**Toy camera quadcopter: product brief**

**Who it is for**
- Children and beginners who want to fly indoors or outside on calm days, and watch live video on a phone.
- We supply retail chains, which settle our price anew every year. This is a cheap product: after safety, cost decides.

**Volume**
- 100,000 a year.

**Size and mass**
- Flying mass 133 g with battery. No payload beyond its own camera.
- Outline 260 × 260 mm with the propellers turned to their packing position, to suit the carton.
- Height on its feet at most 80 mm.

**Flight**
- 3.7 V supply, 21 W average at most.
- 0.28 h (17 minutes) of hover per charge.
- Full thrust at least 1.3 times the weight.
- Radio reach 60 m.
- Fixed forward view, 640 × 480, sent over Wi-Fi.

**Rough use**
- Landing at 1 m/s: allow 7 N upward on each foot.
- It should still fly after a flat fall from a table, 0.85 m.
- Dry use only.

**Safety**
- A blocked propeller must lead to all motors stopping within half a second.
- The user takes the battery out by hand and charges it outside the craft. The bare cell may be reached only with a tool.

**Service and accessories**
- The user can change a propeller with a small screwdriver.
- Propeller guards come in the box and will be designed after the craft. Each rotor housing must give them somewhere to sit and clip on.

**Open**
- Layout, materials, processes and suppliers.

The designer's answer:

**What 133 g and 21 W allow**

At 133 g the craft weighs 1.30 N, so each of four rotors hovers on 0.33 N. The energy needed is 21 W × 0.28 h = 5.9 Wh. One 1,600 mAh lithium-polymer cell at 3.7 V holds 5.9 Wh. It weighs 29 g, the largest single item in the mass budget.

The structural loads come from the ground. A landing puts 7 N on a foot, over ten times the lift of one rotor.

**Large slow propellers, or small fast ones**

The cheapest drive is a propeller of about 60 mm straight on the motor shaft. At 0.33 N its ideal air power is 2.3 W, or 9 W for four. Even if 40% of the battery's power became ideal air power, the craft would draw 23 W. That misses the limit.

A 138 mm propeller needs only 1.0 W of ideal power. It is also about as large as the outline allows. With rotor axes at x = ±78 and y = ±76 mm and the blades parked at 45°, the outline is 259 × 255 mm. Neighbouring propeller circles stay 14 mm apart along the body and 18 mm across it.

**Getting the torque from a toy motor**

Hover of the finished craft takes about 0.37 N and 4.8 mN·m per rotor at 4,550 rpm. A coreless brushed motor of 8.5 × 20 mm gives 1.0 mN·m continuously and 1.8 mN·m at its 2.5 A peak. With 90% mesh efficiency, the ratio must exceed 5.3.

One spur stage of 9 and 60 teeth gives 6.67:

- Continuous: 1.0 × 6.67 × 0.9 = 6.0 mN·m against 4.8 in hover.
- Peak: 10.8 mN·m against about 7.3 at full thrust of 0.56 N.

Full thrust is therefore above the continuous rating and serves for short climbs only.

Module 0.4 sets the shafts 13.8 mm apart and makes the wheel 24.4 mm across, which fits a pod of 28.8 mm. Module 0.5 would need a wheel of 30.5 mm. The motor stands shaft down in a slotted tower beside the rotor post. The slots let heat out, and the inboard one also passes the leads.

**Rotor bearings without ball races**

The 2 mm shaft runs in two sintered bronze bushes, 15.5 mm apart between centres. At peak torque the lower bush carries about 1.2 N on 2 × 2 mm, or 0.3 MPa. At 6,200 rpm the surface runs at 0.65 m/s. Oiled bronze takes that easily, so eight ball bearings per craft are not needed. The pores of the bushes are filled with oil under vacuum before assembly.

The propeller needs a screw, but a 1.4 mm screw in a 2 mm shaft would leave 0.3 mm of wall. An acetal collar is pressed on the shaft's tip instead. Its two flats drive the propeller, and the screw goes into the collar.

**Fixed arms, made apart from the body**

Folding arms would shrink the carton, but the carton already takes 260 mm. Four hinges and locks would add mass and play just where the landing moment peaks. Arms in one piece with the body would save screws, but one broken arm would then scrap the body.

So each arm is a separate ABS channel, open below and closed by a screwed cover. Its walls are 0.9 mm at the pod and about 1.9 mm at the root, with diagonal ribs against twist. It sits on two posts of the lower body. Heels further inboard stand on gussets, so a landing only pulls on the screws. For a front arm the pull is 7 N × 74 mm / 5.6 mm = 93 N, or 47 N per screw if they share equally. Over 3.4 mm of full 1.7 mm thread that is 2.6 MPa of shear in the plastic.

A hollow polypropylene foot snaps under each pod. It keeps the lowest point, the battery's thumb pad, 14 mm off the floor.

**A battery that slides out at the tail**

The cell lies between foam pads in an ABS case closed by four screws, so a child can remove the battery but not open it. A latch in the case's floor has a barb 1.05 mm high. An 8° swing lifts it 1.5 mm and frees the case.

The battery's push and pull must not reach the solder joints. The plug's flange therefore stands between a bulkhead and two hooks of the lower body.

**Electronics, camera and leads**

The flight board, 30 × 58 × 0.8 mm, lies level in the middle on four posts. The bulkhead and a beam support its ends when the arm plugs are pushed in.

A stalled motor would draw about 8 A through 3 A plug contacts. The board reads each motor's current, holds it to 2.5 A, and stops all four when one stays there for 0.3 s.

Each arm has one loom of two motor and two light leads. It is pressed into forks and ends in a keyed four-pole plug. The radio aerial is a quarter-wave wire, about 31 mm long. The camera sits in a holder that slides into the nose, and its Wi-Fi module lies behind it on foam tape. The power button is a tongue cut in the canopy, so it needs no extra piece.

**Processes for 100,000 craft**

Most of the pieces made for this craft are injection moulded, and the volume carries the moulds.

- **ABS** for shells, arms, covers and battery case. Most posts and ribs have 0.7° of draft, and all screw holes are cored. The battery bay needs a long slide, so it widens by 0.55° a side toward the tail.
- **Polypropylene** for propellers and feet, which must bend in a crash, and for the hub caps.
- **Nylon** pinions against **acetal** wheels, and **polycarbonate** for the light lenses.
- **Shafts** are headed from stainless wire, knurled, hardened and ground. **Bushes** are sintered to size, which keeps their pores open. Foam is die-cut.

The front and rear arms leave the body at different angles, and left mirrors right. That costs four arm moulds, but gears, shafts, bushes, covers, lenses and feet are common to all four corners. Motors and propellers come in two hands.

**Assembly and service**

1. Press the pinions on the motors and the wheels on the shafts.
2. Fit bushes, motor, LED and loom in each arm. Put the shaft in from below, press on the collar and screw on the cover with its lens.
3. Fit the video module, camera and flight board in the lower body, screw on the arms and plug them in.
4. Screw on the canopy with its cemented visor.
5. Add feet, propellers and hub caps, then slide in the battery.

To change a propeller, the user pulls off the cap and undoes one screw. A twist frees a foot.

**Check against the brief**

- **Mass, 133 g:** missed. The estimate is about 150 g: body shells 30, arms 33, motors 20, rotors 15, battery 40, electronics and screws 12. Taking the excess out of the cell would leave about 40% of its charge, so I keep the flight time. The walls of the shells and arms are thin already, so please choose before release: 150 g, or 133 g with a much shorter flight?
- **Outline:** met as drawn, 259 × 255 mm, but with under 1 mm to spare in width, and only with all blades turned to 45°. Moulding tolerances can use that up; 46.5° from the cross axis would leave over 2 mm each way.
- **Height:** met, 71.3 mm against 80.
- **Supply and power:** supply met, power met by estimate. Hover draws 4 × 1.2 A + 0.35 A = 5.15 A, or 19 W at 3.7 V, but the 1.2 A is an estimate and must be measured before release.
- **Flight time:** 1.6 Ah / 5.15 A gives 18.6 minutes on the whole charge, of which 0.28 h takes 90%. To be tested; if it falls short, the cell must grow.
- **Thrust:** met by estimate at 3.7 V, 4 × 0.56 N against 1.47 N, or 1.5 times. It falls as the cell empties, so the end of the charge is to be tested, and the board must call for a landing before 1.3 times is lost.
- **Reach and video:** to be tested. The camera has the required 640 × 480 pixels.
- **Landing:** to be tested. I estimate under 20 MPa in the arm and under 5 mm of lift at the foot.
- **Fall from 0.85 m:** not shown. At 4.1 m/s the landing stress grows about fourfold, up to 80 MPa, and ABS yields near 40. An arm root may yield locally, so it must be worked out and thickened before the drop test.
- **Blocked propeller:** power is cut after 0.3 s at the current limit by design. The other rotors then coast; whether they stop in the 0.2 s left must be worked out, and braking added if not. To be tested.
- **Battery and cell access:** met, by a thumb latch and four case screws.
- **Propeller change:** one screw, under a pressed cap. Whether the smooth cap pulls off easily by hand is to be tested. With 0.2 mm of press, it probably needs a screwdriver notch or a looser fit.
- **Guards:** each pod has three seats and two catches. The fit is to be tested with the guards.
- **Volume:** the processes suit it.
- **Cost:** not costed. Prices for moulds and pieces are needed before release.

Two more weak spots stay open. The battery rail has no switch, so the battery should come out for storage until one is added. The flight board and camera have no vibration dampers; flight tests must show whether they need soft mounts.

design.py (build123d, millimetres) builds the pieces and their assembly, and ends with product, the parts list, where each made piece names the folder of its shop programs. Its other words: bodies: what moves as one, the first standing still; joins: how the copies of a body hold; joints: a tree, each at 0 in the pose drawn; after: joints that move first; holds_by: the pair that keeps a setting, or hand, or load; couples: gears, screws, belts and cables; cables: drawn only; order: each copy with the way it comes from, and how far; show: about six seconds of the product at work; comes_out: pulls right out; limbs: a latch, tab or flap that bends as part of its piece; yearly: how many are made in a year; spec: the ratings, loads, sizes and flows of such a product; drives: what moves each axis; tools: tool points with their payload; balances: it walks, flies, swims or balances. Part 1 of 2:

FILE: design.py
"""Toy camera quadcopter: four geared brushed drives on fixed arms, a slide-in battery and a Wi-Fi camera."""

import functools
import math
from bisect import bisect

from build123d import *


# The nose points to -y. Heights count from the seam between the upper and the lower mouldings
# A plan is a list of corners (x, y, radius). The body's plans give the half at +x, from nose to tail.
WALL, CASE_WALL, THIN_WALL, RIB_T = 1.0, 1.0, 0.9, 1.1  # body shells and covers; battery case; arms; the lower body's ribs
DRAFT = 0.7  # degrees, on posts, ribs and wells
PLAY = 0.15  # between mouldings that nest
GRIP, SLIP, GLUE_GAP = 0.06, 0.05, 0.1  # press fits, push fits and cemented seats in plastic, on the diameter
LEAD_IN = 0.3  # chamfer at the mouth of a bore

# Tapping screws (diameter, length)
BODY_SCREW, SMALL_SCREW = (1.7, 6), (1.4, 5)
PILOT, CLEARANCE = 0.78, 0.2  # pilot hole as a share of the diameter; what a through hole adds to it
BOSS_D, WELL_D, SOCKET_DEPTH, WELL_FLOOR = 3.6, 3.8, 1.2, 1.2  # a boss stands in the socket on the end of a well
SMALL_BOSS_D, SMALL_WELL_D = 3.2, 3.1

# Canopy: a hood that runs forward as the spine, a cowl round the nose, and a waist between them
CROWN = [(-72, 15.8), (-48, 19.1), (-24, 21), (0, 21.9), (24, 22), (48, 20.3), (72, 15.5)]  # y and height of the ridge
CROWN_R = 60
WAIST_X, WAIST_FRONT, WAIST_REAR = 21.8, -13, 6.6
NOSE = [(0, -69.5, 110), (22.3, -66.4, 6), (27.4, -29.3, 6)]
HIP = [(27.6, 13.3, 1.5), (26.8, 51, 16)]
TAIL = [(15.6, 65.6, 3), (0, 67.1, 100)]
HOOD_RIM = [(0, -51.4, 55), (13.2, -49.8, 5.5), (19.6, 4, 5), *HIP, *TAIL]
HOOD_TOP = [(0, -50.5, 52), (12.3, -49, 5), (18.7, 3.8, 5), (24.7, 11.4, 1.5), (24.3, 49.5, 14), (14, 64.9, 3), (0, 66.3, 90)]
HOOD_H, HOOD_EDGE_R = 17, 0.9
COWL_RIM = [*NOSE, (WAIST_X, WAIST_FRONT, 10), (9, 7, 2)]
COWL_SKIRT, COWL_DROP = 8.8, 2.5  # height of its upright wall; how far its top lies under the spine
COWL_TOP = [(0, -59.4, 70), (14.2, -57.9, 3), (17.8, -31, 6), (13.4, -17.5, 8), (3, -1, 1.5)]
COWL_BEVEL = [(COWL_SKIRT, 0.03), (13.1, 0.38), (17.4, 1)]  # height, and the share of the way from rim to top
WAIST = [(WAIST_X, 0), (WAIST_X - 0.2, 4), (15, 10.5)]  # x, z
VISOR = [(0, -61.6, 90), (16.6, -59.9, 4), (19.5, -38.5, 10), (15.9, -25.5, 0.3)]
VISOR_T, PEG_D, PEG_L = 1.0, 1.4, 2.2
VISOR_PEGS = [(-16.5, -37.5), (16.5, -37.5), (0, -53.5)]
DIMPLE_R, DIMPLE_DEPTH = 1, 0.2  # a dimple over each peg, and one in the outer panel of each arm
BUTTON_Y, BUTTON_R, TONGUE_W, TONGUE_ROOT, SLOT = -13.5, 5.4, 5, -24, 0.8
EMBOSS_R, EMBOSS_W, EMBOSS_H, EMBOSS_STEM = 3.3, 0.9, 0.4, 6
STEM_W, STEM_GAP = 3.2, 0.3  # the cross-shaped stem under the button
PILLARS = [(side * x, y) for x, y in ((14.5, -58.5), (20.6, 49.5)) for side in (1, -1)]  # canopy screws
PILLAR_H = 5

# Lower body and battery bay
KEEL = 14
HULL_RIM = [*NOSE, (WAIST_X, WAIST_FRONT, 1), (WAIST_X, WAIST_REAR, 1), *HIP, TAIL[0]]
HULL_KEEL = [(0, -62, 70), (15, -60, 5), (18.5, -29, 6), (15.5, -13, 3), (15.5, 6, 3), (18.5, 15, 3), (18.5, 49, 16), (14.5, 64, 3)]
BAY_W, BAY_H, BAY_R, BAY_Z = 33.2, 11.2, 1.8, -8  # clear section at the inner end, and its centre
BAY_FRONT, BAY_MOUTH, BAY_TAPER, BAY_WIDEST, BAY_WALL = -26, 61.3, 0.55, -3, 1.2
ROOF_WINDOWS = [(-30, -10, 18), (-17, 5, 31), (11, 17, 30), (21.7, 36.3, 31), (39.3, 57, 31)]  # from y, to y, width
BEAM_YS, BEAM_H = (20.2, 37.8), 1.8  # beams over the bay, between the gussets of the rear arms; the first rises behind the headers' pins and carries the board's rear edge
BULKHEAD_Y, STRINGER_X, STRINGER_FRONT = -33.25, 13.2, -42.3  # a bulkhead and two stringers tie the gussets of the front arms to each other and to the bay
BOARD_REST, BOARD_REST_Y = (6, 1.2), BULKHEAD_Y - 0.2  # a tab on the bulkhead's front, between the pins of the front headers, carries the board's front end and takes the push on their plugs
VENT_YS, VENT_L, VENT_W = (-54.2, -38, *range(-16, 45, 6)), 24, 3.4  # two at the video module, the rest under the battery
RIB_YS, RIB_RISE = (-8, 2), 1.5  # ribs that keep the canopy's waist in line

# Arms, each about its rotor axis with x along the arm
ROTOR_X, ROTOR_Y = 78, 76
SWEEP = {"front": 33.5, "rear": 38}  # degrees off the cross axis
FLANK = {"front": NOSE[1:], "rear": HIP}  # the side of the body that the arm leaves
POD_R, NECK_X, NECK_W, ARM_TAPER, ARM_BLANK = 14.4, -15.5, 16, 3, -88
DECK, BEVEL_W, BEVEL_H = 8, 2.8, 2.5
PANEL_MARGIN, PANEL_DEPTH, PANEL_R, PANEL_SLANT = 5.6, 0.7, 1.5, 49
PANEL_XS, PANEL_END, PANEL_GAP = (-43.8, -39.6), -21.5, 2.5  # the bar between the panels; the round end; off the body
TOWER_R, TOWER_H, TOWER_TAPER, TOWER_EDGE_R = 5.4, 27, 3.7, 0.6
SLOT_R, SLOT_W, SLOT_DEPTH, LEAD_SLOT_W, LEAD_SLOT_DEPTH = 3.5, 1.8, 5, 2.4, 14
FRAME_W, FRAME_X, FRAME_H = 12, -3, 0.8  # the low rib between tower and post
SEAT_R, SEAT_ANGLE, SEAT_TURNS, PIP_D, PIP_ANGLE = 13.2, 24, (-90, 0, 90), 1.3, 49  # three seats and two catches for a propeller guard
LUG_X, LUG_R, LUG_H, GEAR_ROOM_R = 14.1, 2, 7, 12.6
LUG_EYE_X, LUG_EYE_D, LUG_EYE_DEPTH = 14.5, 1.3, 0.5
POST_D, POST_BOTTOM, POST_TOP, POST_BORE = 7, 5, 22, 4  # carries the bushes
ROOT_IN, EYE_IN, EYE_SIDE = 10.3, 5.3, 3.2  # root and eyes, measured in from the body's side and from the arm's; the arms are fixed
HEEL_L, HEEL_W, GUSSET_L, GUSSET_W = 6.6, 1.6, 8, 1.4  # from the eye inward: the heel stands on the gusset, so that lift and landings only pull on the screw
SPOKES, SPOKE_L = 4, 11.5  # ribs round the bearing post and the spigot
ROOT_WALL, WALL_GROWTH = 1.9, 55  # the side walls thicken with the bending moment, over this length from the neck
BRACE_W, BRACE_Z = 0.9, 1.15  # two diagonal ribs keep the channel from twisting
TIE_W, TIE_Z = 4, 6.1  # a band under the deck ties the two eyes together
MOTOR_WIRE, LIGHT_WIRE = 1, 0.6  # 26 and 30 AWG, over the insulation
WIRE_Y, WIRE_Z, FORK_XS, FORK_Z = 4.7, 0.6, (-31, -57), -0.8  # the leads are pressed into forks under the ribs

# Arm cover, light and foot
COVER_H, COVER_BEVEL, COVER_END, COVER_FLOOR = 2.5, 1.5, -55, 1.0
COVER_SCREWS = (-26, -50)
LIP_XS, LIP_L, LIP_H = (-24, -50), 7, 1  # lips that stand inside the arm's walls
LENS_X, LENS_D, LENS_FLANGE_D, LENS_L = -38, 5.2, 6.8, 4.8
LED_D, LED_FLANGE_D, LED_Z = 3, 3.8, 2  # T-1 (3 mm) LED, and the height of its seat
JAW_X, JAW, KEEPER_GAP = 2.1, (2.2, 1.2), 0.15  # two jaws in the arm grip the LED and keep the lens down
FENCE_X, FENCE_W = -17, 6  # a fence under the motor's face keeps the motor up and its leads from the pinion
SPIGOT_D, SPIGOT_L, FOOT_L, FOOT_TIP_D, FOOT_WALL, SPIGOT_TAPER = 8, 8, 29.5, 5.6, 0.75, 0.55
HOOK_H, HOOK_R, HOOK_L, HOOK_DEPTH, HOOK_WINDOW = 0.35, 2.4, 1.8, 2, (4.2, 2.2)  # two round barbs snap into the foot; a twist frees it
SLIT_W, SLIT_L, FIN_H, FINS = 1, 6, 0.6, 4  # two slits let the mouth of the foot spring, and the spigot reaches past them; fins for the fingers
SEAM = COVER_H + FOOT_L  # above the floor

# Drive
MODULE, PINION_TEETH, GEAR_TEETH, SHIFT, BACKLASH = 0.4, 9, 60, 0.4, 0.15
PRESSURE_ANGLE, ADDENDUM, DEDENDUM = 20, 0.9, 1.4
RATIO = GEAR_TEETH / PINION_TEETH
MOTOR_X = -MODULE * (PINION_TEETH + GEAR_TEETH) / 2
MOTOR_D, MOTOR_L, MOTOR_CAP_D, MOTOR_CAP_L = 8.5, 20, 6, 1.4  # size 8520 coreless motor
MOTOR_SHAFT_D, MOTOR_SHAFT_L, MOTOR_Z = 1, 4.8, 4.8
MOTOR_KNURL_D, MOTOR_KNURL_L, RIDGES, RIDGE_W = 1.08, 3, 6, 0.1  # straight knurl on the motor's shaft
PINION_L, PINION_Z, PINION_BORE = 4, 0.1, 0.99
GEAR_W, GEAR_RIM_R, GEAR_WEB, GEAR_HUB_D, GEAR_HUB_L, GEAR_Z = 2.5, 10.3, 1.0, 4.6, 3.9, 0.6
GEAR_WINDOW_D, GEAR_WINDOW_R, GEAR_WINDOWS = 6, 6.5, 5
SHAFT_D, SHAFT_L, KNURL_D, KNURL_L, SHAFT_HEAD_D, SHAFT_HEAD_L = 2, 28.7, 2.2, 3.6, 3.2, 0.7  # the knurls are drawn plain
TIP_KNURL_D, TIP_KNURL_L = 1.9, 6  # the collar's knurl passes through the bushes
BUSH_D, BUSH_L, BUSH_BORE, BUSH_PROUD = 5, 2, 2.04, 0.25
COLLAR_D, COLLAR_FLATS, COLLAR_TOP = 4.5, 3.6, 33.9  # the collar drives the propeller by two flats and takes its screw
COLLAR_Z = POST_TOP + BUSH_PROUD + 0.02
COLLAR_L = COLLAR_TOP - COLLAR_Z

# Propeller, about the middle of its hub
PROP_Z, PROP_R, TIP_R = 32.5, 69, 2.5
BLADE = [(0, -3.9, 3.6, 4, 1.6), (10, -6.6, 6.6, 16, 1.4), (15, -8.3, 8.7, 19, 1.3), (21.5, -9.7, 11.9, 21.5, 1.2), (30, -8.6, 10.5, 20, 1.1),
         (45, -7.1, 8.4, 16.5, 1.0), (72, -5.1, 4.9, 12, 0.85)]  # radius, leading edge, trailing edge
BLADE_STEP, BLADE_EDGE, CAMBER = 3, 0.6, 0.05
HUB_R, HUB_H, HUB_TOP, DOME_R, DOME_H = 5.6, 3, 2.4, 3.7, 6.8
SLEEVE_D, SLEEVE_L = 6.2, 7
STUB_D, STUB_BORE, STUB_H, STUB_GRIP = 4.6, 3, 2.4, 0.2  # the dome is a cap, pressed on a stub round the screw's head

# Battery: its end cap shows at the tail
CASE_PLAY, CASE_FRONT = 0.2, -25.5
CAP = [(18, BAY_MOUTH + 0.1, 0.3), (18, 64.8, 1), (15.8, 67.8, 1.5), (11.2, 67.8, 0.5), (10.2, 66.6, 0.3)]
CAP_H, CAP_RIB_YS, CAP_RIB_D = 15.2, (62.4, 63.9), 0.7  # ribs on the flanks for finger and thumb
CELL, CELL_BOARD, CELL_FRONT = (30, 62, 8), (28, 3, 5), -18  # size 803062 pouch cell, and its protection board
CELL_PLAY, CELL_PAD_Y = 0.4, 10  # at each end; a foam pad on each face beds the cell and lets it swell to 8.9
CASE_SCREWS = [(side * x, y) for x, y in ((13.4, -22.5), (14.1, 54)) for side in (1, -1)]
LATCH_W, LATCH_ROOT, LATCH_TIP, BARB_Y, BARB_L, BARB_H, BARB_W, LATCH_SWING = 16, 48.6, 67.6, 59.3, 3, 1.05, 10, 8
THUMB_Z, THUMB_RIDGES = -9.6, (62.5, 64, 65.5, 67)  # the pad stands further below the belly than it has to travel
APRON_Y, APRON_Z = 65.4, -3.2  # a rib on the pad meets the lid's apron at the end of the swing
SOCKET, BLADE_PITCH, CONTACT = (10, 6, 5), 5, (0.6, 4.5, 2.5)  # two-pole connector with its blades set as a T, so that it mates one way only
FUNNEL, BLADE_POINT = 0.5, 0.2  # lead-in of the slots and of the blades
PLUG_Y, PLUG_W, PLUG_GUIDE_Z = -29.5, 11, -4
PLUG_FLANGE = (14, 1.5)  # it stands between the bulkhead and two hooks, which take the battery's push and pull off the board

# Flight board, camera and video module
BOARD_W, BOARD_FRONT, BOARD_REAR, BOARD_T, BOARD_R, BOARD_Z = 30, -37, 21, 0.8, 2, 3.5
BOARD_HOLES, BOARD_HOLE_D = [(side * 12, y) for y in (-20, 8) for side in (1, -1)], 1.6
BOARD_TOP = BOARD_Z + BOARD_T
ARM_SOCKET = {"front": (6.2, -29.5, 90), "rear": (7.5, 18, 0)}  # x, y and turn on the board
ARM_WAYS, ARM_PITCH, ARM_HEADER, ARM_PIN_HOLE = 4, 2.5, (12.5, 3.8, 6), 0.95  # JST EH header
VIDEO_SOCKET, VIDEO_WAYS, VIDEO_PITCH, VIDEO_HEADER, VIDEO_PIN_HOLE = (0, -20.8), 3, 1.25, (5.5, 3.2, 4.2), 0.5  # PicoBlade size header
ARM_TAIL, VIDEO_TAIL = 3.2, 2  # the pins' length under a header
PLUG_RISE = 2
SUPPLY_PADS, SUPPLY_HOLE = [(side * BLADE_PITCH / 2, PLUG_Y) for side in (-1, 1)], 1.3
AERIAL_PAD, AERIAL_HOLE = (12.6, 3.6), 0.6
SWITCH_W, SWITCH_BODY, SWITCH_H, SWITCH_KNOB_D, SWITCH_TRAVEL = 6, 3.5, 5, 3.5, 0.25  # 6 x 6 x 5 tactile switch
BAROMETER, FOAM_D, FOAM_T = (-9.6, -12.6), 10, 3
RING_BORE, RING_T = 4, 1.5  # a ring of tape holds the bare foam over the sensor, so that no glue comes near its port
VIDEO, VIDEO_Y, TAPE, PAD_R = (24, 15, 2.8), -46.5, (20, 12, 1), 1
HOLDER_W, HOLDER_L, HOLDER_FRONT, HOLDER_EAR, CHEEK_END = 12.2, 9, -67.7, (2.2, 2, 7), -56
CAMERA_Z = -HOLDER_W / 2 - 0.1
CAMERA_LENS_D, CAMERA_LENS_L, CAMERA_BODY = 7, 2, (9.5, 9.5, 5.5)

# Each corner: side (+x is the craft's left), end, and the angle at which its propeller stands
CORNERS = {"front left": (1, "front", 45), "front right": (-1, "front", -45), "rear right": (-1, "rear", -135), "rear left": (1, "rear", 135)}
FORE_AFT = {"front": -1, "rear": 1}
ON_FLOOR = (Align.CENTER, Align.CENTER, Align.MIN)


def tan(degrees):
    return math.tan(math.radians(degrees))


def level(z):
    return Plane.XY.offset(z)


def across(y):
    """The upright plane at y, with x and z as its axes."""
    return Plane.XZ.offset(-y)


def both_sides(half):
    return half + [(-x, y, r) for x, y, r in reversed(half) if x]


def blend(first, second, share):
    return [tuple(a + (b - a) * share for a, b in zip(p, q)) for p, q in zip(first, second)]


def outline(corners, inset=0.0, plane=Plane.XY):
    """The face inside an anticlockwise plan whose sides are moved in by inset."""
    points = [Vector(x, y) for x, y, _ in corners]
    ways = [(b - a).normalized() for a, b in zip(points, points[1:] + points[:1])]
    rounds = []
    for k, (point, corner) in enumerate(zip(points, corners)):
        before, after = ways[k - 1], ways[k]
        turn = math.atan2(before.cross(after).Z, before.dot(after))
        point += Vector(0, 0, 1).cross(before + after) * (inset / (1 + before.dot(after)))
        radius = corner[2] and max(corner[2] - inset * math.copysign(1, turn), 0.3)
        reach, sag = radius * math.tan(abs(turn) / 2), radius * (1 / math.cos(turn / 2) - 1)
        rounds.append((point - before * reach, point + (after - before).normalized() * sag, point + after * reach))
    edges = []
    for (start, middle, end), following in zip(rounds, rounds[1:] + rounds[:1]):
        if (end - start).length > 1e-6:
            edges.append(Edge.make_three_point_arc(start, middle, end))
        if (following[0] - end).length > 1e-6:
            edges.append(Edge.make_line(end, following[0]))
    return plane * Face(Wire(edges))


def lofted(sections, ruled=False):
    return Solid.make_loft([face.outer_wire() for face in sections], ruled)


def post(x, y, root, tip, d, draft=DRAFT):
    """A round post, or the pin that cores a well: d across at its tip and wider toward its root."""
    plane = Plane((x, y, root), z_dir=(0, 0, tip - root))
    return Solid.make_cone(d / 2 + abs(tip - root) * tan(draft), d / 2, abs(tip - root), plane)


def rib(x, y, root, tip, length, width, draft=DRAFT):
    """A rib, or the blade that cores a slot: length along x and width along y at its tip."""
    plan = [(x + sx * length / 2, y + sy * width / 2, 0) for sx, sy in ((1, -1), (1, 1), (-1, 1), (-1, -1))]
    return lofted([outline(plan, -abs(tip - root) * tan(draft), level(root)), outline(plan, 0, level(tip))], ruled=True)


def brace(start, end, root, tip, width):
    """A rib between two points of the plan."""
    run = Vector(end) - Vector(start)
    return Location(Vector(start) + run / 2, (0, 0, math.degrees(math.atan2(run.Y, run.X)))) * rib(0, 0, root, tip, run.length, width)


def pilot(x, y, mouth, bottom, screw):
    """The cored hole in which a tapping screw forms its thread."""
    return post(x, y, mouth, bottom, PILOT * screw[0] - abs(bottom - mouth) * tan(DRAFT))


def span(y0, y1, z0=-40, z1=40, width=120):
    """A block that trims a form to a stretch of the body."""
    return Solid.make_box(width, y1 - y0, z1 - z0, Plane((-width / 2, y0, z0)))


def hand(corner):
    """1 where the rotor turns anticlockwise, -1 where it turns clockwise."""
    side, end, _ = CORNERS[corner]
    return side * FORE_AFT[end]


def pod_place(corner):
    side, end, _ = CORNERS[corner]
    heading = FORE_AFT[end] * (SWEEP[end] if side > 0 else 180 - SWEEP[end])
    return Location((side * ROTOR_X, FORE_AFT[end] * ROTOR_Y, 0), (0, 0, heading))


def flank_x(end, inside, y):
    """Where the line that runs so far inside the body's side crosses an arm of hand 1, at y off its axis."""
    a, b = (Vector(px - ROTOR_X, abs(py) - ROTOR_Y).rotate(Axis.Z, -SWEEP[end]) for px, py, _ in FLANK[end])
    slope = (b.X - a.X) / (b.Y - a.Y)
    return a.X + (y - a.Y) * slope - inside * math.hypot(1, slope)


def eyes(end):
    """One eye against each side wall of an arm of hand 1."""
    ys = [side * (arm_half_width(flank_x(end, EYE_IN, side * NECK_W / 2)) - EYE_SIDE) for side in (-1, 1)]
    return [(flank_x(end, EYE_IN, y), y) for y in ys]


def eye_frames():
    """The eyes of all four arms in the body's plan, each with x along its arm."""
    return [pod_place(corner) * Pos(x, y * hand(corner)) for corner, (_, end, _) in CORNERS.items() for x, y in eyes(end)]


def eye_places():
    return [frame.position for frame in eye_frames()]


# ---------------------------------------------------------------- outer forms; inset gives the room inside a wall

@functools.cache
def crown(drop):
    """All that lies under the canopy's top surface, lowered by drop."""
    half = 32
    sag = CROWN_R - math.sqrt(CROWN_R**2 - half**2)
    sections = []
    for y, z in CROWN:
        z -= drop
        arc = Edge.make_three_point_arc((half, y, z - sag), (0, y, z), (-half, y, z - sag))
        sides = Wire.make_polygon([(-half, y, z - sag), (-half, y, -10), (half, y, -10), (half, y, z - sag)], close=False)
        sections.append(Face(Wire([arc, *sides.edges()])))
    return lofted(sections)


def hood_plan(z):
    rise = z / HOOD_H
    return both_sides(blend(HOOD_RIM, HOOD_TOP, 0.35 * rise + 0.65 * rise**2))


@functools.cache
def canopy_form(inset=0.0):
    hood = lofted([outline(hood_plan(z), inset * (1 + z / 300), level(z)) for z in (0, 12, 24)])
    shoulder = [outline(both_sides(blend(COWL_RIM, COWL_TOP, share)), inset * (1 - 0.2 * k), level(z - inset * (0.4 + 0.25 * k)))
                for k, (z, share) in enumerate(COWL_BEVEL)]
    skirt = lofted([outline(both_sides(COWL_RIM), inset), shoulder[0]], ruled=True)
    seat = Solid.extrude(outline(both_sides(VISOR), -inset, level(5)), (0, 0, 20)) - crown(COWL_DROP + VISOR_T + inset)
    waist = outline(both_sides([(WAIST_X, -5, 0), *((x, z, 0) for x, z in WAIST)]), inset, across(WAIST_FRONT - 8))
    with BuildPart() as spine:
        add(hood)
        add(crown(inset), mode=Mode.INTERSECT)
        if not inset:
            fillet(spine.faces().sort_by(Axis.Z)[-1].edges(), HOOD_EDGE_R)
    with BuildPart() as form:
        add([skirt, lofted(shoulder)])
        add(crown(COWL_DROP + inset), mode=Mode.INTERSECT)
        add(seat, mode=Mode.SUBTRACT)
        add(spine.part)
        add(Solid.extrude(waist, (0, WAIST_REAR - WAIST_FRONT + 16, 0)) & span(-80, 80, 0))
    return form.part


@functools.cache
def hull_form(inset=0.0):
    sections = []
    for z in (0, -KEEL / 2, inset - KEEL):
        fall = -z / KEEL
        plan = both_sides(blend(HULL_RIM, HULL_KEEL, 0.1 * fall + 0.9 * fall**2))
        sections.append(outline(plan, inset * (1 + 0.55 * fall**1.5), level(z)))
    return lofted(sections) & span(-80, BAY_MOUTH - inset)


def bay_form(grow, y0, y1, widest=0.0, low_r=BAY_R):
    """The battery bay about its own centre line, grown on every side. Its flanks lean in from the height widest."""
    sections = []
    for y in (y0, y1):
        flare = (y - BAY_FRONT) * tan(BAY_TAPER)
        x, z = BAY_W / 2 + flare, BAY_H / 2 + flare
        half = [(x - (z + widest) * tan(DRAFT), -z, low_r), (x, widest, 0), (x - (z - widest) * tan(DRAFT), z, BAY_R)]
        sections.append(outline(both_sides(half), -grow, across(y)))
    return lofted(sections, ruled=True)


def arm_half_width(x):
    return NECK_W / 2 + (NECK_X - x) * tan(ARM_TAPER)


def arm_room(x):
    """Half the width between the arm's side walls."""
    return arm_half_width(x) - THIN_WALL - (ROOT_WALL - THIN_WALL) * (NECK_X - x) / WALL_GROWTH


def arm_plan(start=ARM_BLANK):
    """The tapering arm, which flares from its neck into the round pod."""
    flare = math.asin(POD_R / math.hypot(NECK_X, NECK_W / 2)) - math.atan2(NECK_W / 2, -NECK_X)
    half = [(start, arm_half_width(start), 0), (NECK_X, NECK_W / 2, 0), (POD_R, POD_R * math.tan(math.pi / 4 + flare / 2), POD_R)]
    return [(x, -y, r) for x, y, r in half] + half[::-1]


def bevelled(height, bevel_w, bevel_h, inset):
    """The arm's plan raised to a height (or sunk, if it is negative) with a bevel round its flat."""
    way, slope = math.copysign(1, height), math.atan2(bevel_h, bevel_w)
    wall_h = abs(height) - bevel_h
    rings = [(0, inset), (wall_h - inset * math.tan((math.pi / 2 - slope) / 2), inset + wall_h * tan(1)), (abs(height) - inset, bevel_w + inset * math.tan(slope / 2))]
    return lofted([outline(arm_plan(), back, level(way * z)) for z, back in rings], ruled=True)


@functools.cache
def beam_form(inset=0.0):
    return bevelled(DECK, BEVEL_W, BEVEL_H, inset)


@functools.cache
def tray_form(inset=0.0):
    return bevelled(-COVER_H, COVER_BEVEL, COVER_BEVEL, inset)


def panels(end):
    """Plans of the two sunk panels on an arm of hand 1."""
    def edge(x, sign):
        return sign * (arm_half_width(x) - PANEL_MARGIN)

    def slanted(x, sign):
        return x + edge(x, sign) / tan(PANEL_SLANT), edge(x, sign), PANEL_R * 0.7

    near = flank_x(end, -PANEL_GAP, 0)
    root = [(flank_x(end, -PANEL_GAP, edge(near, sign)), edge(near, sign), PANEL_R * 1.4) for sign in (1, -1)]
    tip = [(PANEL_END, edge(PANEL_END, sign), edge(PANEL_END, 1) - 0.2) for sign in (-1, 1)]
    return [[*root, slanted(PANEL_XS[0], -1), slanted(PANEL_XS[0], 1)], [slanted(PANEL_XS[1], 1), slanted(PANEL_XS[1], -1), *tip]]


@functools.cache
def arm_form(end, inset=0.0):
    """Beam, pod and motor tower of an arm of hand 1, before its root is trimmed."""
    with BuildPart() as form:
        add(beam_form(inset))
        for plan in panels(end):
            add(lofted([outline(plan, 0.25 - inset, level(DECK - PANEL_DEPTH - inset)), outline(plan, -0.1 - inset, level(DECK + 0.3))], ruled=True), mode=Mode.SUBTRACT)
        for turn in SEAT_TURNS:
            with BuildSketch(Plane.XZ.rotated((0, 0, turn + 4 * inset - SEAT_ANGLE))):
                Polygon((POST_D, 4), (SEAT_R - inset, 4), (SEAT_R - inset - 0.1, DECK - inset), (POST_D, DECK - inset), align=None)
            revolve(axis=Axis.Z, revolution_arc=2 * SEAT_ANGLE - 8 * inset)
        add(post(MOTOR_X, 0, 4, TOWER_H - inset, 2 * (TOWER_R - inset), TOWER_TAPER))
        if not inset:
            fillet(form.edges().group_by(Axis.Z)[-1], TOWER_EDGE_R)
    return form.part


def tower_slots():
    """The four cooling slots in the rim of the motor cap; the leads run down in the inboard one."""
    sizes = {0: (SLOT_W, LEAD_SLOT_DEPTH), 90: (SLOT_W, SLOT_DEPTH), 180: (LEAD_SLOT_W, LEAD_SLOT_DEPTH), 270: (SLOT_W, SLOT_DEPTH)}
    return [Pos(MOTOR_X, 0) * Rot(0, 0, turn) * rib(SLOT_R + 2, 0, TOWER_H + 1, TOWER_H - depth, 4, width - 0.2) for turn, (width, depth) in sizes.items()]


def arm_outboard(end):
    """All that lies outboard of an arm's root."""
    plan = [(flank_x(end, ROOT_IN, 18), 18, 0), (flank_x(end, ROOT_IN, -18), -18, 0), (30, -18, 0), (30, 18, 0)]
    return lofted([outline(plan, 0, level(-1)), outline(plan, 40 * tan(1), level(39))], ruled=True)


def arm_notches():
    """The four openings in the canopy's skirt."""
    return [pod_place(corner) * beam_form(-PLAY) for corner in CORNERS]


def cradles(inset=0.0):
    """The stubs of the lower body that carry the arms and continue their covers."""
    stub = tray_form(inset) & Solid.make_box(40, 40, 20, Plane((COVER_END - PLAY - 40, -20, -10)))
    return [pod_place(corner) * stub for corner in CORNERS]


# ---------------------------------------------------------------- body

def button_sketch(grow):
    with BuildSketch(level(HOOD_H)) as tongue:
        with Locations((0, BUTTON_Y)):
            Circle(BUTTON_R + grow)
            Rectangle(TONGUE_W + 2 * grow, BUTTON_Y - TONGUE_ROOT, align=(Align.CENTER, Align.MAX))
    return tongue.sketch


def make_canopy():
    with BuildPart() as emboss:
        with BuildSketch(level(HOOD_H)):
            with Locations((0, BUTTON_Y)):
                Circle(EMBOSS_R + EMBOSS_W / 2)
                Circle(EMBOSS_R - EMBOSS_W / 2, mode=Mode.SUBTRACT)
                Rectangle(3 * EMBOSS_W, EMBOSS_STEM, align=(Align.CENTER, Align.MAX), mode=Mode.SUBTRACT)
                Rectangle(EMBOSS_W, EMBOSS_STEM, align=(Align.CENTER, Align.MAX))
                Circle(EMBOSS_W * 1.2)
        extrude(amount=8)
        add(crown(-EMBOSS_H), mode=Mode.INTERSECT)
        add(crown(WALL / 2), mode=Mode.SUBTRACT)
    stem_tip = BOARD_TOP + SWITCH_H + STEM_GAP
    with BuildPart() as canopy:
        # screw bosses, the button's stem and two ribs that hold the camera down
        add([post(x, y, 24, PILLAR_H, BOSS_D) for x, y in PILLARS])
        add([rib(0, BUTTON_Y, 24, stem_tip, *size) for size in ((STEM_W, THIN_WALL), (THIN_WALL, STEM_W))])
        add([rib(side * HOLDER_W / 3, HOLDER_FRONT + 1, 24, 0, WALL, 6) for side in (1, -1)])
        add(canopy_form(WALL / 2), mode=Mode.INTERSECT)
        # shell
        add(canopy_form() - canopy_form(WALL) - arm_notches())
        add(emboss.part)
        # the slot frees the button as a tongue: a finger bends it down, and its stem presses the switch
        extrude(button_sketch(SLOT) - button_sketch(0), amount=8, dir=(0, 0, 1), mode=Mode.SUBTRACT)
        add([pilot(x, y, PILLAR_H, PILLAR_H + BODY_SCREW[1], BODY_SCREW) for x, y in PILLARS], mode=Mode.SUBTRACT)
        with BuildSketch(level(COWL_SKIRT)):
            with Locations(VISOR_PEGS):
                Circle((PEG_D + 0.1) / 2)
        extrude(amount=10, mode=Mode.SUBTRACT)
    return canopy.part


def make_visor():
    with BuildPart() as pegs:
        with BuildSketch(level(5)):
            with Locations(VISOR_PEGS):
                Circle(PEG_D / 2)
        extrude(amount=20)
        add(crown(COWL_DROP + VISOR_T / 2), mode=Mode.INTERSECT)
        add(crown(COWL_DROP + VISOR_T + PEG_L), mode=Mode.SUBTRACT)
    with BuildPart() as visor:
        extrude(outline(both_sides(VISOR), 0.1, level(5)), amount=20, dir=(0, 0, 1))
        extrude(outline(hood_plan(14), -0.1, level(5)), amount=20, dir=(0, 0, 1), mode=Mode.SUBTRACT)
        add(crown(COWL_DROP), mode=Mode.INTERSECT)
        add(crown(COWL_DROP + VISOR_T), mode=Mode.SUBTRACT)
        add(pegs.part)
        tops = [max(visor.part.find_intersection_points(Axis((x, y, 0), (0, 0, 1))), key=lambda hit: hit[0].Z)[0] for x, y in VISOR_PEGS]
        with Locations([top + Vector(0, 0, DIMPLE_R - DIMPLE_DEPTH) for top in tops]):
            Sphere(DIMPLE_R, rotation=(90, 0, 0), mode=Mode.SUBTRACT)
    return visor.part


def bay_room():
    return Pos(0, 0, BAY_Z) * bay_form(0, BAY_FRONT, BAY_MOUTH + 1, BAY_WIDEST)


def camera_notch():
    return rib(0, HOLDER_FRONT + HOLDER_L / 2 - 1, 1, CAMERA_Z - HOLDER_W / 2 - 0.1, HOLDER_W + PLAY, HOLDER_L + 2.4)


def make_lower_body():
    ear_y, guide_x = HOLDER_FRONT + HOLDER_L - HOLDER_EAR[1] / 2, (PLUG_FLANGE[0] + RIB_T + PLAY + 0.1) / 2
    hook_x, hook_y = PLUG_W / 2 + 2 * PLAY, PLUG_Y - SOCKET[1] / 2 + PLUG_FLANGE[1] + PLAY + RIB_T / 2
    with BuildPart() as body:
        # pillars for the canopy, gusseted posts for the arms, the frame between them with its rest for the board, hooked guides for the battery plug, cheeks for the camera, ribs at the waist
        add([post(x, y, -KEEL, PILLAR_H + SOCKET_DEPTH, WELL_D + 2 * THIN_WALL) for x, y in PILLARS])
        add([post(p.X, p.Y, -KEEL, SOCKET_DEPTH, BOSS_D) for p in eye_places()])
        add([frame * rib(-GUSSET_L / 2, 0, -KEEL, 0, GUSSET_L, GUSSET_W) for frame in eye_frames()])
        add([rib(0, BULKHEAD_Y, -KEEL, -0.2, 4 * STRINGER_X, RIB_T), rib(0, BOARD_REST_Y, -KEEL, BOARD_Z, *BOARD_REST)])
        add([brace((side * STRINGER_X, STRINGER_FRONT), (side * STRINGER_X, BAY_FRONT + 1), -KEEL, -0.1, RIB_T) for side in (1, -1)])
        add([brace((side * (STRINGER_X - WALL / 4), BAY_FRONT), (side * (BAY_W + BAY_WALL) / 2, BAY_FRONT), -KEEL, -1.5, 2 * RIB_T) for side in (1, -1)])
        add([brace((side * guide_x, BULKHEAD_Y), (side * guide_x, hook_y + RIB_T / 2), -KEEL, PLUG_GUIDE_Z, RIB_T) for side in (1, -1)])
        add([brace((side * hook_x, hook_y), (side * guide_x, hook_y), -KEEL, PLUG_GUIDE_Z, RIB_T) for side in (1, -1)])
        add([rib(side * (HOLDER_W / 2 + 0.75), (CHEEK_END - 70) / 2, -KEEL, 0, RIB_T, CHEEK_END + 70) for side in (1, -1)])
        add([rib(side * WAIST_X - side * WALL, y, -KEEL, -0.2, 8, RIB_T) for y in RIB_YS for side in (1, -1)])
        add(hull_form(WALL / 2) + span(-80, 80, 0), mode=Mode.INTERSECT)
        add([rib(side * (WAIST_X - WALL - PLAY - 1), y, -1, RIB_RISE, 1.8, WALL, 1) for y in RIB_YS for side in (1, -1)])
        # shell, arm cradles and the walls of the bay
        add(hull_form() - hull_form(WALL) - cradles(THIN_WALL))
        add([outer - inner - hull_form(WALL / 2) for outer, inner in zip(cradles(), cradles(THIN_WALL))])
        add(Pos(0, 0, BAY_Z) * bay_form(BAY_WALL, BAY_FRONT, BAY_MOUTH, BAY_WIDEST, BAY_R / 2))
        add([post(x, y, BAY_Z, BOARD_Z, SMALL_BOSS_D) for x, y in BOARD_HOLES])
        add([rib(0, y, BAY_Z, top, BAY_W - 2, RIB_T) for y, top in zip(BEAM_YS, (BOARD_Z, BEAM_H))])
        add([bay_room(), camera_notch()], mode=Mode.SUBTRACT)
        add(rib(0, ear_y, 1, -HOLDER_EAR[2] - 0.1, HOLDER_W + 2 * HOLDER_EAR[0] + 1, HOLDER_EAR[1] + PLAY), mode=Mode.SUBTRACT)
        # windows in the bay's roof, vents and the latch window in its floor
        with BuildSketch():
            for y0, y1, width in ROOF_WINDOWS:
                with Locations((0, (y0 + y1) / 2)):
                    RectangleRounded(width, y1 - y0, 2.5)
        extrude(amount=BAY_Z / 2, mode=Mode.SUBTRACT)
        with BuildSketch(level(BAY_Z)):
            with Locations([(0, y) for y in VENT_YS]):
                SlotOverall(VENT_L, VENT_W)
        extrude(amount=-KEEL, mode=Mode.SUBTRACT)
        with Locations((0, BARB_Y - BARB_L / 2, -KEEL)):
            Box(BARB_W + 1, BARB_L + 2 * PLAY, BAY_H / 2, mode=Mode.SUBTRACT)
        # screw wells, sockets and pilots
        add([post(x, y, -KEEL - 2, PILLAR_H - WELL_FLOOR, WELL_D - 0.3) for x, y in PILLARS], mode=Mode.SUBTRACT)
        with Locations([(x, y, PILLAR_H + SOCKET_DEPTH) for x, y in PILLARS]):
            CounterBoreHole((BODY_SCREW[0] + CLEARANCE) / 2, (BOSS_D + PLAY) / 2, SOCKET_DEPTH, 3)
        add([pilot(p.X, p.Y, SOCKET_DEPTH, -BODY_SCREW[1], BODY_SCREW) for p in eye_places()], mode=Mode.SUBTRACT)
        add([pilot(x, y, BOARD_Z, BOARD_TOP - SMALL_SCREW[1] - 0.6, SMALL_SCREW) for x, y in BOARD_HOLES], mode=Mode.SUBTRACT)
    return body.part


def make_camera_holder():
    """A square cup about the lens axis, face at z = 0, whose ears slide down into the cheeks of the nose."""
    ear_w, ear_t, ear_h = HOLDER_EAR
    with BuildPart() as holder:
        with BuildSketch(level(-HOLDER_L)):
            RectangleRounded(HOLDER_W, HOLDER_W, 1.5)
        extrude(amount=HOLDER_L, taper=DRAFT)
        chamfer(holder.edges().group_by(Axis.Z)[-1], 0.6)
        with Locations((0, HOLDER_W / 2, -HOLDER_L)):
            Box(HOLDER_W + 2 * ear_w, ear_h - 0.1, ear_t, align=(Align.CENTER, Align.MAX, Align.MIN))
        with BuildSketch(level(-HOLDER_L)):
            RectangleRounded(HOLDER_W - 2 * WALL - 0.1, HOLDER_W - 2 * WALL - 0.1, 0.4)
        extrude(amount=HOLDER_L - CAMERA_LENS_L, taper=DRAFT, mode=Mode.SUBTRACT)
        Hole((CAMERA_LENS_D + GLUE_GAP) / 2, CAMERA_LENS_L + 1)
    return holder.part


# ---------------------------------------------------------------- arms

def eye_wells(end):
    return [post(x, y, DECK + 1, SOCKET_DEPTH + WELL_FLOOR, WELL_D - 0.2) for x, y in eyes(end)]


def crush_rib(tip):
    r = MOTOR_D / 2 - 0.1
    return [(r, tip / 2, 0), (r, -tip / 2, 0), (r + 3, -tip / 2 - 1, 0), (r + 3, tip / 2 + 1, 0)]


def zigzag(end):
    """The corners of the diagonal ribs: from the nearer eye through each boss for the cover to the other side wall."""
    corners = [Vector(eyes(end)[1])]
    for x in reversed(COVER_SCREWS):
        way = Vector(x, 0) - corners[-1]
        corners.append(Vector(x, 0) + way * ((arm_room(x) - 0.3) / abs(way.Y)))
    return corners


def side_wall(x, y):
    """What thickens a side wall, from the neck to the eye at x, y."""
    plan = [(x, arm_room(x), 0), (NECK_X - 4, arm_room(NECK_X - 4), 0), (NECK_X - 4, POD_R, 0), (x, POD_R, 0)]
    plan = plan if y > 0 else [(px, -py, r) for px, py, r in reversed(plan)]
    return lofted([outline(plan), outline(plan, -DECK * tan(1), level(DECK))], ruled=True)


def fork_places():
    """Where the pairs of leads are gripped, and their width: the motor's on one side of the bosses, the light's on the other."""
    return [*((x, -WIRE_Y, 2 * MOTOR_WIRE) for x in FORK_XS), (FORK_XS[1], WIRE_Y, 2 * LIGHT_WIRE)]


def make_arm(end, handed):
    can_top = MOTOR_Z + MOTOR_L - MOTOR_CAP_L
    with BuildPart() as arm:
        # four crush ribs that grip the motor and four stops above it
        with Locations((MOTOR_X, 0)):
            with PolarLocations(0, 4, 45):
                add(lofted([outline(crush_rib(0.4), 0, level(DECK - THIN_WALL)), outline(crush_rib(0.8), 0, level(can_top + 0.5))], ruled=True))
                add(rib(MOTOR_CAP_D / 2 + 1.5, 0, TOWER_H, can_top, 2.4, 1.6))
        # eyes, heels and their tie at the root, bosses for the cover, jaws for the LED, spokes under the deck of the pod
        add([post(x, y, DECK, 0, WELL_D + 2 * THIN_WALL) for x, y in eyes(end)])
        add([rib(x - HEEL_L / 2, y, DECK, 0, HEEL_L, HEEL_W) for x, y in eyes(end)])
        add(brace(*eyes(end), DECK, TIE_Z, TIE_W))
        add([post(x, 0, DECK, 0, SMALL_BOSS_D) for x in COVER_SCREWS])
        add([rib(LENS_X + side * JAW_X, 0, DECK, WALL + KEEPER_GAP, *JAW) for side in (1, -1)])
        with PolarLocations(0, SPOKES, 45):
            add(rib(POST_D / 2 + SPOKE_L / 2 - 0.5, 0, DECK, POST_BOTTOM + 0.2, SPOKE_L, WALL))
        # thick side walls, diagonal ribs, and forks for the leads
        add([side_wall(x, y) for x, y in eyes(end)])
        add([brace(a, b, DECK, BRACE_Z, BRACE_W) for a, b in zip(zigzag(end), zigzag(end)[1:])])
        add([rib(x, y, DECK, FORK_Z, THIN_WALL, width + 2 * THIN_WALL) for x, y, width in fork_places()])
        add([rib(x, y, FORK_Z - 1, BRACE_Z - 0.05, 2, width - GRIP, 3) for x, y, width in fork_places()], mode=Mode.SUBTRACT)
        add(arm_form(end, THIN_WALL / 2) + span(-POD_R, POD_R, -COVER_H, 0, -2 * ARM_BLANK), mode=Mode.INTERSECT)
        with Locations(Location((LENS_X, 0, WALL + KEEPER_GAP), (180, 0, 0))):
            CounterSinkHole((LED_FLANGE_D - GRIP) / 2, LED_FLANGE_D / 2 + 0.15, LED_Z - WALL - KEEPER_GAP)
        with Locations((MOTOR_X, 0, 0)):
            Cylinder((MOTOR_D - GRIP) / 2, can_top, align=ON_FLOOR, mode=Mode.SUBTRACT)
        # shell, with the rib frame on the pod
        add(arm_form(end) - arm_form(end, THIN_WALL))
        add([rib((MOTOR_X + 2.5 + FRAME_X) / 2, side * (FRAME_W - THIN_WALL) / 2, DECK - 0.3, DECK + FRAME_H, FRAME_X - MOTOR_X - 2.5, THIN_WALL, 8) for side in (1, -1)])
        add(rib(FRAME_X - THIN_WALL / 2 + 0.1, 0, DECK - 0.3, DECK + FRAME_H - 0.1, THIN_WALL, FRAME_W - 0.4, 8))
        add(tower_slots(), mode=Mode.SUBTRACT)
        # bearing post, lug and guard catches
        add([post(0, 0, DECK - 0.5, POST_TOP, POST_D), post(0, 0, DECK - 0.4, POST_BOTTOM, POST_D)])
        add(post(LUG_X, 0, 0, LUG_H, 2 * LUG_R - 0.15) - post(0, 0, -1, DECK, 2 * GEAR_ROOM_R))
        add([Rot(0, 0, side * PIP_ANGLE) * post(POD_R, 0, 0, DECK - BEVEL_H - 1, PIP_D) for side in (1, -1)])
        # bores, screw holes and dimples
        add(post(0, 0, POST_BOTTOM - 1, POST_TOP + 1, POST_BORE), mode=Mode.SUBTRACT)
        with Locations(Location((0, 0, POST_BOTTOM), (180, 0, 0)), Location((0, 0, POST_TOP))):
            CounterSinkHole((BUSH_D - GRIP) / 2, BUSH_D / 2 + LEAD_IN, BUSH_L - BUSH_PROUD)
        add([*eye_wells(end), post(LUG_EYE_X, 0, LUG_H, LUG_H - LUG_EYE_DEPTH, LUG_EYE_D, 10)], mode=Mode.SUBTRACT)
        with Locations((COVER_SCREWS[0], 0, DECK - PANEL_DEPTH + DIMPLE_R - DIMPLE_DEPTH)):
            Sphere(DIMPLE_R, rotation=(90, 0, 0), mode=Mode.SUBTRACT)
        with Locations([Location((x, y, 0), (180, 0, 0)) for x, y in eyes(end)]):
            CounterBoreHole((BODY_SCREW[0] + CLEARANCE) / 2, (BOSS_D + PLAY) / 2, SOCKET_DEPTH, 3)
        add([pilot(x, 0, 0, SMALL_SCREW[1] + 0.5, SMALL_SCREW) for x in (*COVER_SCREWS, LUG_X)], mode=Mode.SUBTRACT)
        add(arm_outboard(end), mode=Mode.INTERSECT)
        if handed < 0:
            mirror(about=Plane.XZ, mode=Mode.REPLACE)
    return arm.part


def make_arm_front_left():
    return make_arm("front", hand("front left"))


def make_arm_front_right():
    return make_arm("front", hand("front right"))


def make_arm_rear_right():
    return make_arm("rear", hand("rear right"))


def make_arm_rear_left():
    return make_arm("rear", hand("rear left"))


def make_arm_cover():
    floor = WALL - COVER_H
    with BuildPart() as cover:
        with PolarLocations(0, SPOKES, 45):
            add(rib(SPIGOT_D / 2 + SPOKE_L / 2 - 1.5, 0, floor - 0.2, -0.2, SPOKE_L, WALL))
        add(tray_form(THIN_WALL / 2), mode=Mode.INTERSECT)
        add(tray_form() - tray_form(WALL))
        split(bisect_by=Plane.YZ.offset(COVER_END))
        add(rib(FENCE_X, 0, floor - 0.2, MOTOR_Z - KEEPER_GAP, WALL, FENCE_W))
        add([brace(*((x + reach, side * (arm_room(x + reach) - PLAY - WALL / 2)) for reach in (-LIP_L / 2, LIP_L / 2)), floor - 0.2, LIP_H, WALL)
             for x in LIP_XS for side in (1, -1)])
        # screw wells, the ear under the lug, the collar for the lens and the spigot for the foot
        add([post(x, 0, floor - 0.2, COVER_FLOOR, SMALL_BOSS_D + PLAY + 2 * THIN_WALL) for x in COVER_SCREWS])
        add(post(LUG_X, 0, floor - 0.2, 0, SMALL_WELL_D + 2 * THIN_WALL) & tray_form(THIN_WALL / 2))
        add(post(LUG_X, 0, 0, -COVER_FLOOR, 2 * LUG_R - 0.05))
        add(post(LENS_X, 0, floor - 0.2, 0, LENS_D + 2 * THIN_WALL))
        with BuildSketch(level(-COVER_H)):
            Circle(SPIGOT_D / 2)
        extrude(amount=-SPIGOT_L, taper=SPIGOT_TAPER)
        chamfer(cover.edges().group_by(Axis.Z)[0], 0.5)
        with Locations([(0, side * (SPIGOT_D / 2 + HOOK_H - HOOK_R), -COVER_H - HOOK_DEPTH - HOOK_L) for side in (1, -1)]):
            Cone(HOOK_R - HOOK_H - 0.1, HOOK_R, HOOK_L, align=ON_FLOOR)
        add(post(0, 0, 0, WALL - COVER_H - SPIGOT_L, SPIGOT_D - 2 * WALL - 0.2), mode=Mode.SUBTRACT)
        with Locations([Location((x, 0, -COVER_H), (180, 0, 0)) for x in (*COVER_SCREWS, LUG_X)]):
            CounterBoreHole((SMALL_SCREW[0] + CLEARANCE) / 2, SMALL_WELL_D / 2, COVER_H - COVER_FLOOR, 4)
        with Locations([(x, 0, COVER_FLOOR) for x in COVER_SCREWS]):
            Hole((SMALL_BOSS_D + PLAY) / 2, COVER_FLOOR)
        with Locations((LENS_X, 0, 0)):
            Hole((LENS_D - GRIP) / 2, COVER_H + 1)
    return cover.part


def make_light_lens():
    """A clear thimble that points down from its flange."""
    with BuildPart() as lens:
        with BuildSketch(level(-LENS_L)):
            Circle(LENS_D / 2)
        extrude(amount=LENS_L)
        fillet(lens.edges().group_by(Axis.Z)[0], LENS_D / 2 - 0.3)
        Cylinder(LENS_FLANGE_D / 2, WALL, align=ON_FLOOR)
        with Locations((0, 0, WALL)):
            CounterSinkHole((LED_D + PLAY) / 2, LED_D / 2 + LEAD_IN, LENS_L - 0.2)
        fillet(lens.edges().filter_by_position(Axis.Z, 1 - LENS_L, 1.4 - LENS_L), LED_D / 2 - 0.4)
    return lens.part


def foot_slit():
    return rib(0, 0, FOOT_L + 1, FOOT_L - SLIT_L, 2 * SPIGOT_D, SLIT_W, 1)


def make_foot():
    top_r, socket_r, tip_r = SPIGOT_D / 2 + WALL, (SPIGOT_D + SLIP) / 2, FOOT_TIP_D / 2
    knee = FOOT_L - SPIGOT_L - 0.3
    with BuildPart() as foot:
        with BuildSketch(Plane.XZ) as profile:
            Polygon((0, 0), (tip_r, 0), (top_r - 0.2, knee), (top_r, FOOT_L), (socket_r + LEAD_IN, FOOT_L), (socket_r, FOOT_L - 0.4),
                    (socket_r - (SPIGOT_L - 0.1) * tan(SPIGOT_TAPER), knee), (tip_r - FOOT_WALL, 1.2), (0, 1.2), align=None)
            fillet(profile.vertices().group_by(Axis.Y)[0].sort_by(Axis.X)[-1], 1.5)
        revolve(axis=Axis.Z)
        with PolarLocations(0, FINS, 45):
            add(lofted([outline([(r - 0.4, -w, 0), (r + h, -w, 0), (r + h, w, 0), (r - 0.4, w, 0)], 0, level(z))
                        for z, r, h, w in ((knee / 2, (tip_r + top_r) / 2, -0.25, 0.35), (FOOT_L, top_r, FIN_H, 0.55))], ruled=True))
        add(foot_slit(), mode=Mode.SUBTRACT)
        with BuildSketch(Plane.XZ):
            with Locations((0, FOOT_L - HOOK_DEPTH - HOOK_L / 2)):
                Rectangle(*HOOK_WINDOW)
        extrude(amount=SPIGOT_D, both=True, mode=Mode.SUBTRACT)
    return foot.part


# ---------------------------------------------------------------- drive

def teeth(count, shift, backlash):
    """An involute wheel with a tooth on +x."""
    pitch_r = MODULE * count / 2
    base_r, tip_r, root_r = pitch_r * math.cos(math.radians(PRESSURE_ANGLE)), pitch_r + MODULE * (ADDENDUM + shift), pitch_r - MODULE * (DEDENDUM - shift)
    thickness = MODULE * (math.pi / 2 + 2 * shift * tan(PRESSURE_ANGLE)) - backlash

    def involute(r):
        angle = math.acos(min(base_r / r, 1))
        return math.tan(angle) - angle

    def point(r, tooth, side):
        angle = 2 * math.pi * tooth / count + side * (thickness / (2 * pitch_r) + involute(pitch_r) - involute(r))
        return Vector(r * math.cos(angle), r * math.sin(angle))

    radii = [root_r + (tip_r - root_r) * k / 5 for k in range(6)]
    edges = []
    for tooth in range(count):
        edges += [Edge.make_spline([point(r, tooth, -1) for r in radii]), Edge.make_line(point(tip_r, tooth, -1), point(tip_r, tooth, 1)),
                  Edge.make_spline([point(r, tooth, 1) for r in radii[::-1]]), Edge.make_line(point(root_r, tooth, 1), point(root_r, tooth + 1, -1))]
    return Face(Wire(edges))


def make_pinion():
    with BuildPart() as pinion:
        extrude(teeth(PINION_TEETH, SHIFT, 0), amount=PINION_L, dir=(0, 0, 1))
        Hole(PINION_BORE / 2, PINION_L)
    return pinion.part

def make_main_gear():
    with BuildPart() as gear:
        extrude(teeth(GEAR_TEETH, -SHIFT, BACKLASH), amount=GEAR_W, dir=(0, 0, 1))
        add(post(0, 0, GEAR_W + 1, GEAR_WEB, 2 * GEAR_RIM_R, 2), mode=Mode.SUBTRACT)
        add(post(0, 0, 0, GEAR_HUB_L, GEAR_HUB_D))
        with PolarLocations(GEAR_WINDOW_R, GEAR_WINDOWS):
            Hole(GEAR_WINDOW_D / 2, GEAR_W)
        with Locations(Rot(180, 0, 0)):
            CounterSinkHole((KNURL_D - GRIP) / 2, KNURL_D / 2 + LEAD_IN, GEAR_HUB_L + 1)
    return gear.part


SHAFT_PROFILE = [(0, -SHAFT_HEAD_L), (SHAFT_HEAD_D / 2 - 0.2, -SHAFT_HEAD_L), (SHAFT_HEAD_D / 2, 0.2 - SHAFT_HEAD_L), (SHAFT_HEAD_D / 2, 0), (KNURL_D / 2, 0),
                 (KNURL_D / 2, KNURL_L), (SHAFT_D / 2, KNURL_L + 0.3), (SHAFT_D / 2, SHAFT_L - TIP_KNURL_L - 0.3), (TIP_KNURL_D / 2, SHAFT_L - TIP_KNURL_L),
                 (TIP_KNURL_D / 2, SHAFT_L - 0.3), (TIP_KNURL_D / 2 - 0.2, SHAFT_L), (0, SHAFT_L)]


def make_rotor_shaft():
    with BuildPart() as shaft:
        with BuildSketch(Plane.XZ):
            Polygon(*SHAFT_PROFILE, align=None)
        revolve(axis=Axis.Z)
    return shaft.part


def make_bush():
    with BuildPart() as bush:
        Cylinder(BUSH_D / 2, BUSH_L, align=ON_FLOOR)
        chamfer(bush.edges().filter_by(GeomType.CIRCLE), 0.2)
        Hole(BUSH_BORE / 2, BUSH_L)
    return bush.part


def flatted(root, tip, grow=0.0):
    """The collar's outside: round, with two flats."""
    return post(0, 0, root, tip, COLLAR_D + grow) & rib(0, 0, root, tip, 2 * COLLAR_D, COLLAR_FLATS + grow)


def make_collar():
    """It is pressed on until the shaft's tip meets the end of its bore, which sets the end play."""
    bore_l = GEAR_Z + SHAFT_L - COLLAR_Z
    with BuildPart() as collar:
        add(flatted(0, COLLAR_L))
        chamfer(collar.edges().group_by(Axis.Z)[-1], LEAD_IN)
        with Locations(Rot(180, 0, 0)):
            CounterBoreHole((TIP_KNURL_D - GRIP) / 2, (SHAFT_D + SLIP) / 2, bore_l - TIP_KNURL_L + 0.1, bore_l)
        add(pilot(0, 0, COLLAR_L, bore_l, SMALL_SCREW), mode=Mode.SUBTRACT)
    return collar.part


def blade_line(r):
    """Leading edge, middle and trailing edge of a clockwise blade's camber line at the radius r, and its thickness there."""
    k = min(bisect([row[0] for row in BLADE], r), len(BLADE) - 1)
    (_, lead, trail, angle, thickness), = blend([BLADE[k - 1]], [BLADE[k]], (r - BLADE[k - 1][0]) / (BLADE[k][0] - BLADE[k - 1][0]))
    middle = (lead + trail) / 2
    return [Vector(r, y, rise - y * tan(angle)) for y, rise in ((lead, 0), (middle, CAMBER * (trail - lead)), (trail, 0))], thickness


BLADE_STATIONS = range(BLADE_STEP, BLADE[-1][0] + 1, BLADE_STEP)


def make_propeller(handed):
    sections = []
    for r in BLADE_STATIONS:
        (lead, middle, trail), thickness = blade_line(r)
        edge, half = Vector(0, 0, BLADE_EDGE / 2), Vector(0, 0, thickness / 2)
        sections.append(Face(Wire([Edge.make_three_point_arc(lead + edge, middle + half, trail + edge), Edge.make_line(trail + edge, trail - edge),
                                   Edge.make_three_point_arc(trail - edge, middle - half, lead - edge), Edge.make_line(lead - edge, lead + edge)])))
    (lead, _, trail), _ = blade_line(PROP_R)
    with BuildPart() as blade:
        loft(sections)
        tip = [(0, -20, 0), (PROP_R - 6, lead.Y - 1, 0), (PROP_R, lead.Y + 0.3, TIP_R), (PROP_R, trail.Y - 0.3, TIP_R), (PROP_R - 6, trail.Y + 1.2, 0), (0, 20, 0)]
        extrude(outline(tip), amount=10, both=True, mode=Mode.INTERSECT)
    with BuildPart() as propeller:
        with BuildSketch(Plane.XZ):
            with BuildLine():
                Polyline((DOME_R, HUB_TOP), (0, HUB_TOP), (0, -HUB_H / 2), (HUB_R, -HUB_H / 2), (HUB_R, HUB_H / 2))
                ThreePointArc((HUB_R, HUB_H / 2), (HUB_R - 0.7, HUB_TOP - 0.25), (DOME_R, HUB_TOP))
            make_face()
        revolve(axis=Axis.Z)
        add([blade.part, Rot(0, 0, 180) * blade.part])
        add(post(0, 0, -HUB_H, HUB_H / 2 - 0.3, 2 * (HUB_R - 1.2), 2), mode=Mode.SUBTRACT)
        add(post(0, 0, HUB_H / 2, -SLEEVE_L, SLEEVE_D))
        # the socket for the collar, the screw's hole and the stub for the cap; all are alike on both sides of the axis, so that the propeller is in balance
        add([flatted(-SLEEVE_L, COLLAR_TOP - PROP_Z, SLIP), post(0, 0, -SLEEVE_L, 1 - SLEEVE_L, COLLAR_FLATS, 35)], mode=Mode.SUBTRACT)
        with Locations((0, 0, HUB_TOP)):
            Cylinder(STUB_D / 2, STUB_H, align=ON_FLOOR)
        chamfer(propeller.edges().filter_by(GeomType.CIRCLE).filter_by_position(Axis.Z, HUB_TOP + STUB_H - 0.01, HUB_TOP + STUB_H + 0.01), 0.2)
        with Locations((0, 0, HUB_TOP + STUB_H)):
            CounterBoreHole((SMALL_SCREW[0] + CLEARANCE) / 2, STUB_BORE / 2, STUB_H, STUB_H + HUB_TOP)
        if handed > 0:
            mirror(about=Plane.YZ, mode=Mode.REPLACE)
    return propeller.part


def make_propeller_a():
    return make_propeller(-1)


def make_propeller_b():
    return make_propeller(1)


def make_hub_cap():
    height, bore_r = DOME_H - HUB_TOP, (STUB_D - STUB_GRIP) / 2
    with BuildPart() as cap:
        with BuildSketch(Plane.XZ):
            with BuildLine():
                TangentArc((0, height), (DOME_R - 0.02, height - DOME_R + 0.5), tangent=(1, 0))
                Polyline((DOME_R - 0.02, height - DOME_R + 0.5), (DOME_R, 0), (bore_r + LEAD_IN, 0), (bore_r, LEAD_IN), (bore_r, STUB_H + 0.05))
                TangentArc((0, height - THIN_WALL), (bore_r, STUB_H + 0.05), tangent=(1, 0))
                Line((0, height - THIN_WALL), (0, height))
            make_face()
        revolve(axis=Axis.Z)
    return cap.part


# ---------------------------------------------------------------- battery, about the centre line of the bay

@functools.cache
def case_form(inset=0.0):
    rings = [(inset - CAP_H / 2, 0.8), (1 + inset / 2 - CAP_H / 2, 0.1), (0, 0), (CAP_H / 2 - 1 - inset / 2, 0.1), (CAP_H / 2 - inset, 0.8)]
    cap = lofted([outline(both_sides(CAP), inset + back, level(z)) for z, back in rings], ruled=True)
    front = [(25, CASE_FRONT + inset, 0), (25, 70, 0)]
    drafted = lofted([outline(both_sides(front), abs(z) * tan(DRAFT), level(z)) for z in (-10, 0, 10)], ruled=True)
    return (bay_form(-CASE_PLAY - inset, CASE_FRONT - 1, BAY_MOUTH + 2.5) & drafted) + cap


def socket_notch():
    return span(CASE_FRONT - 2, CASE_FRONT + 2, -SOCKET[2] / 2 - 0.05, SOCKET[2] / 2 + 0.05, SOCKET[0] + 0.1)
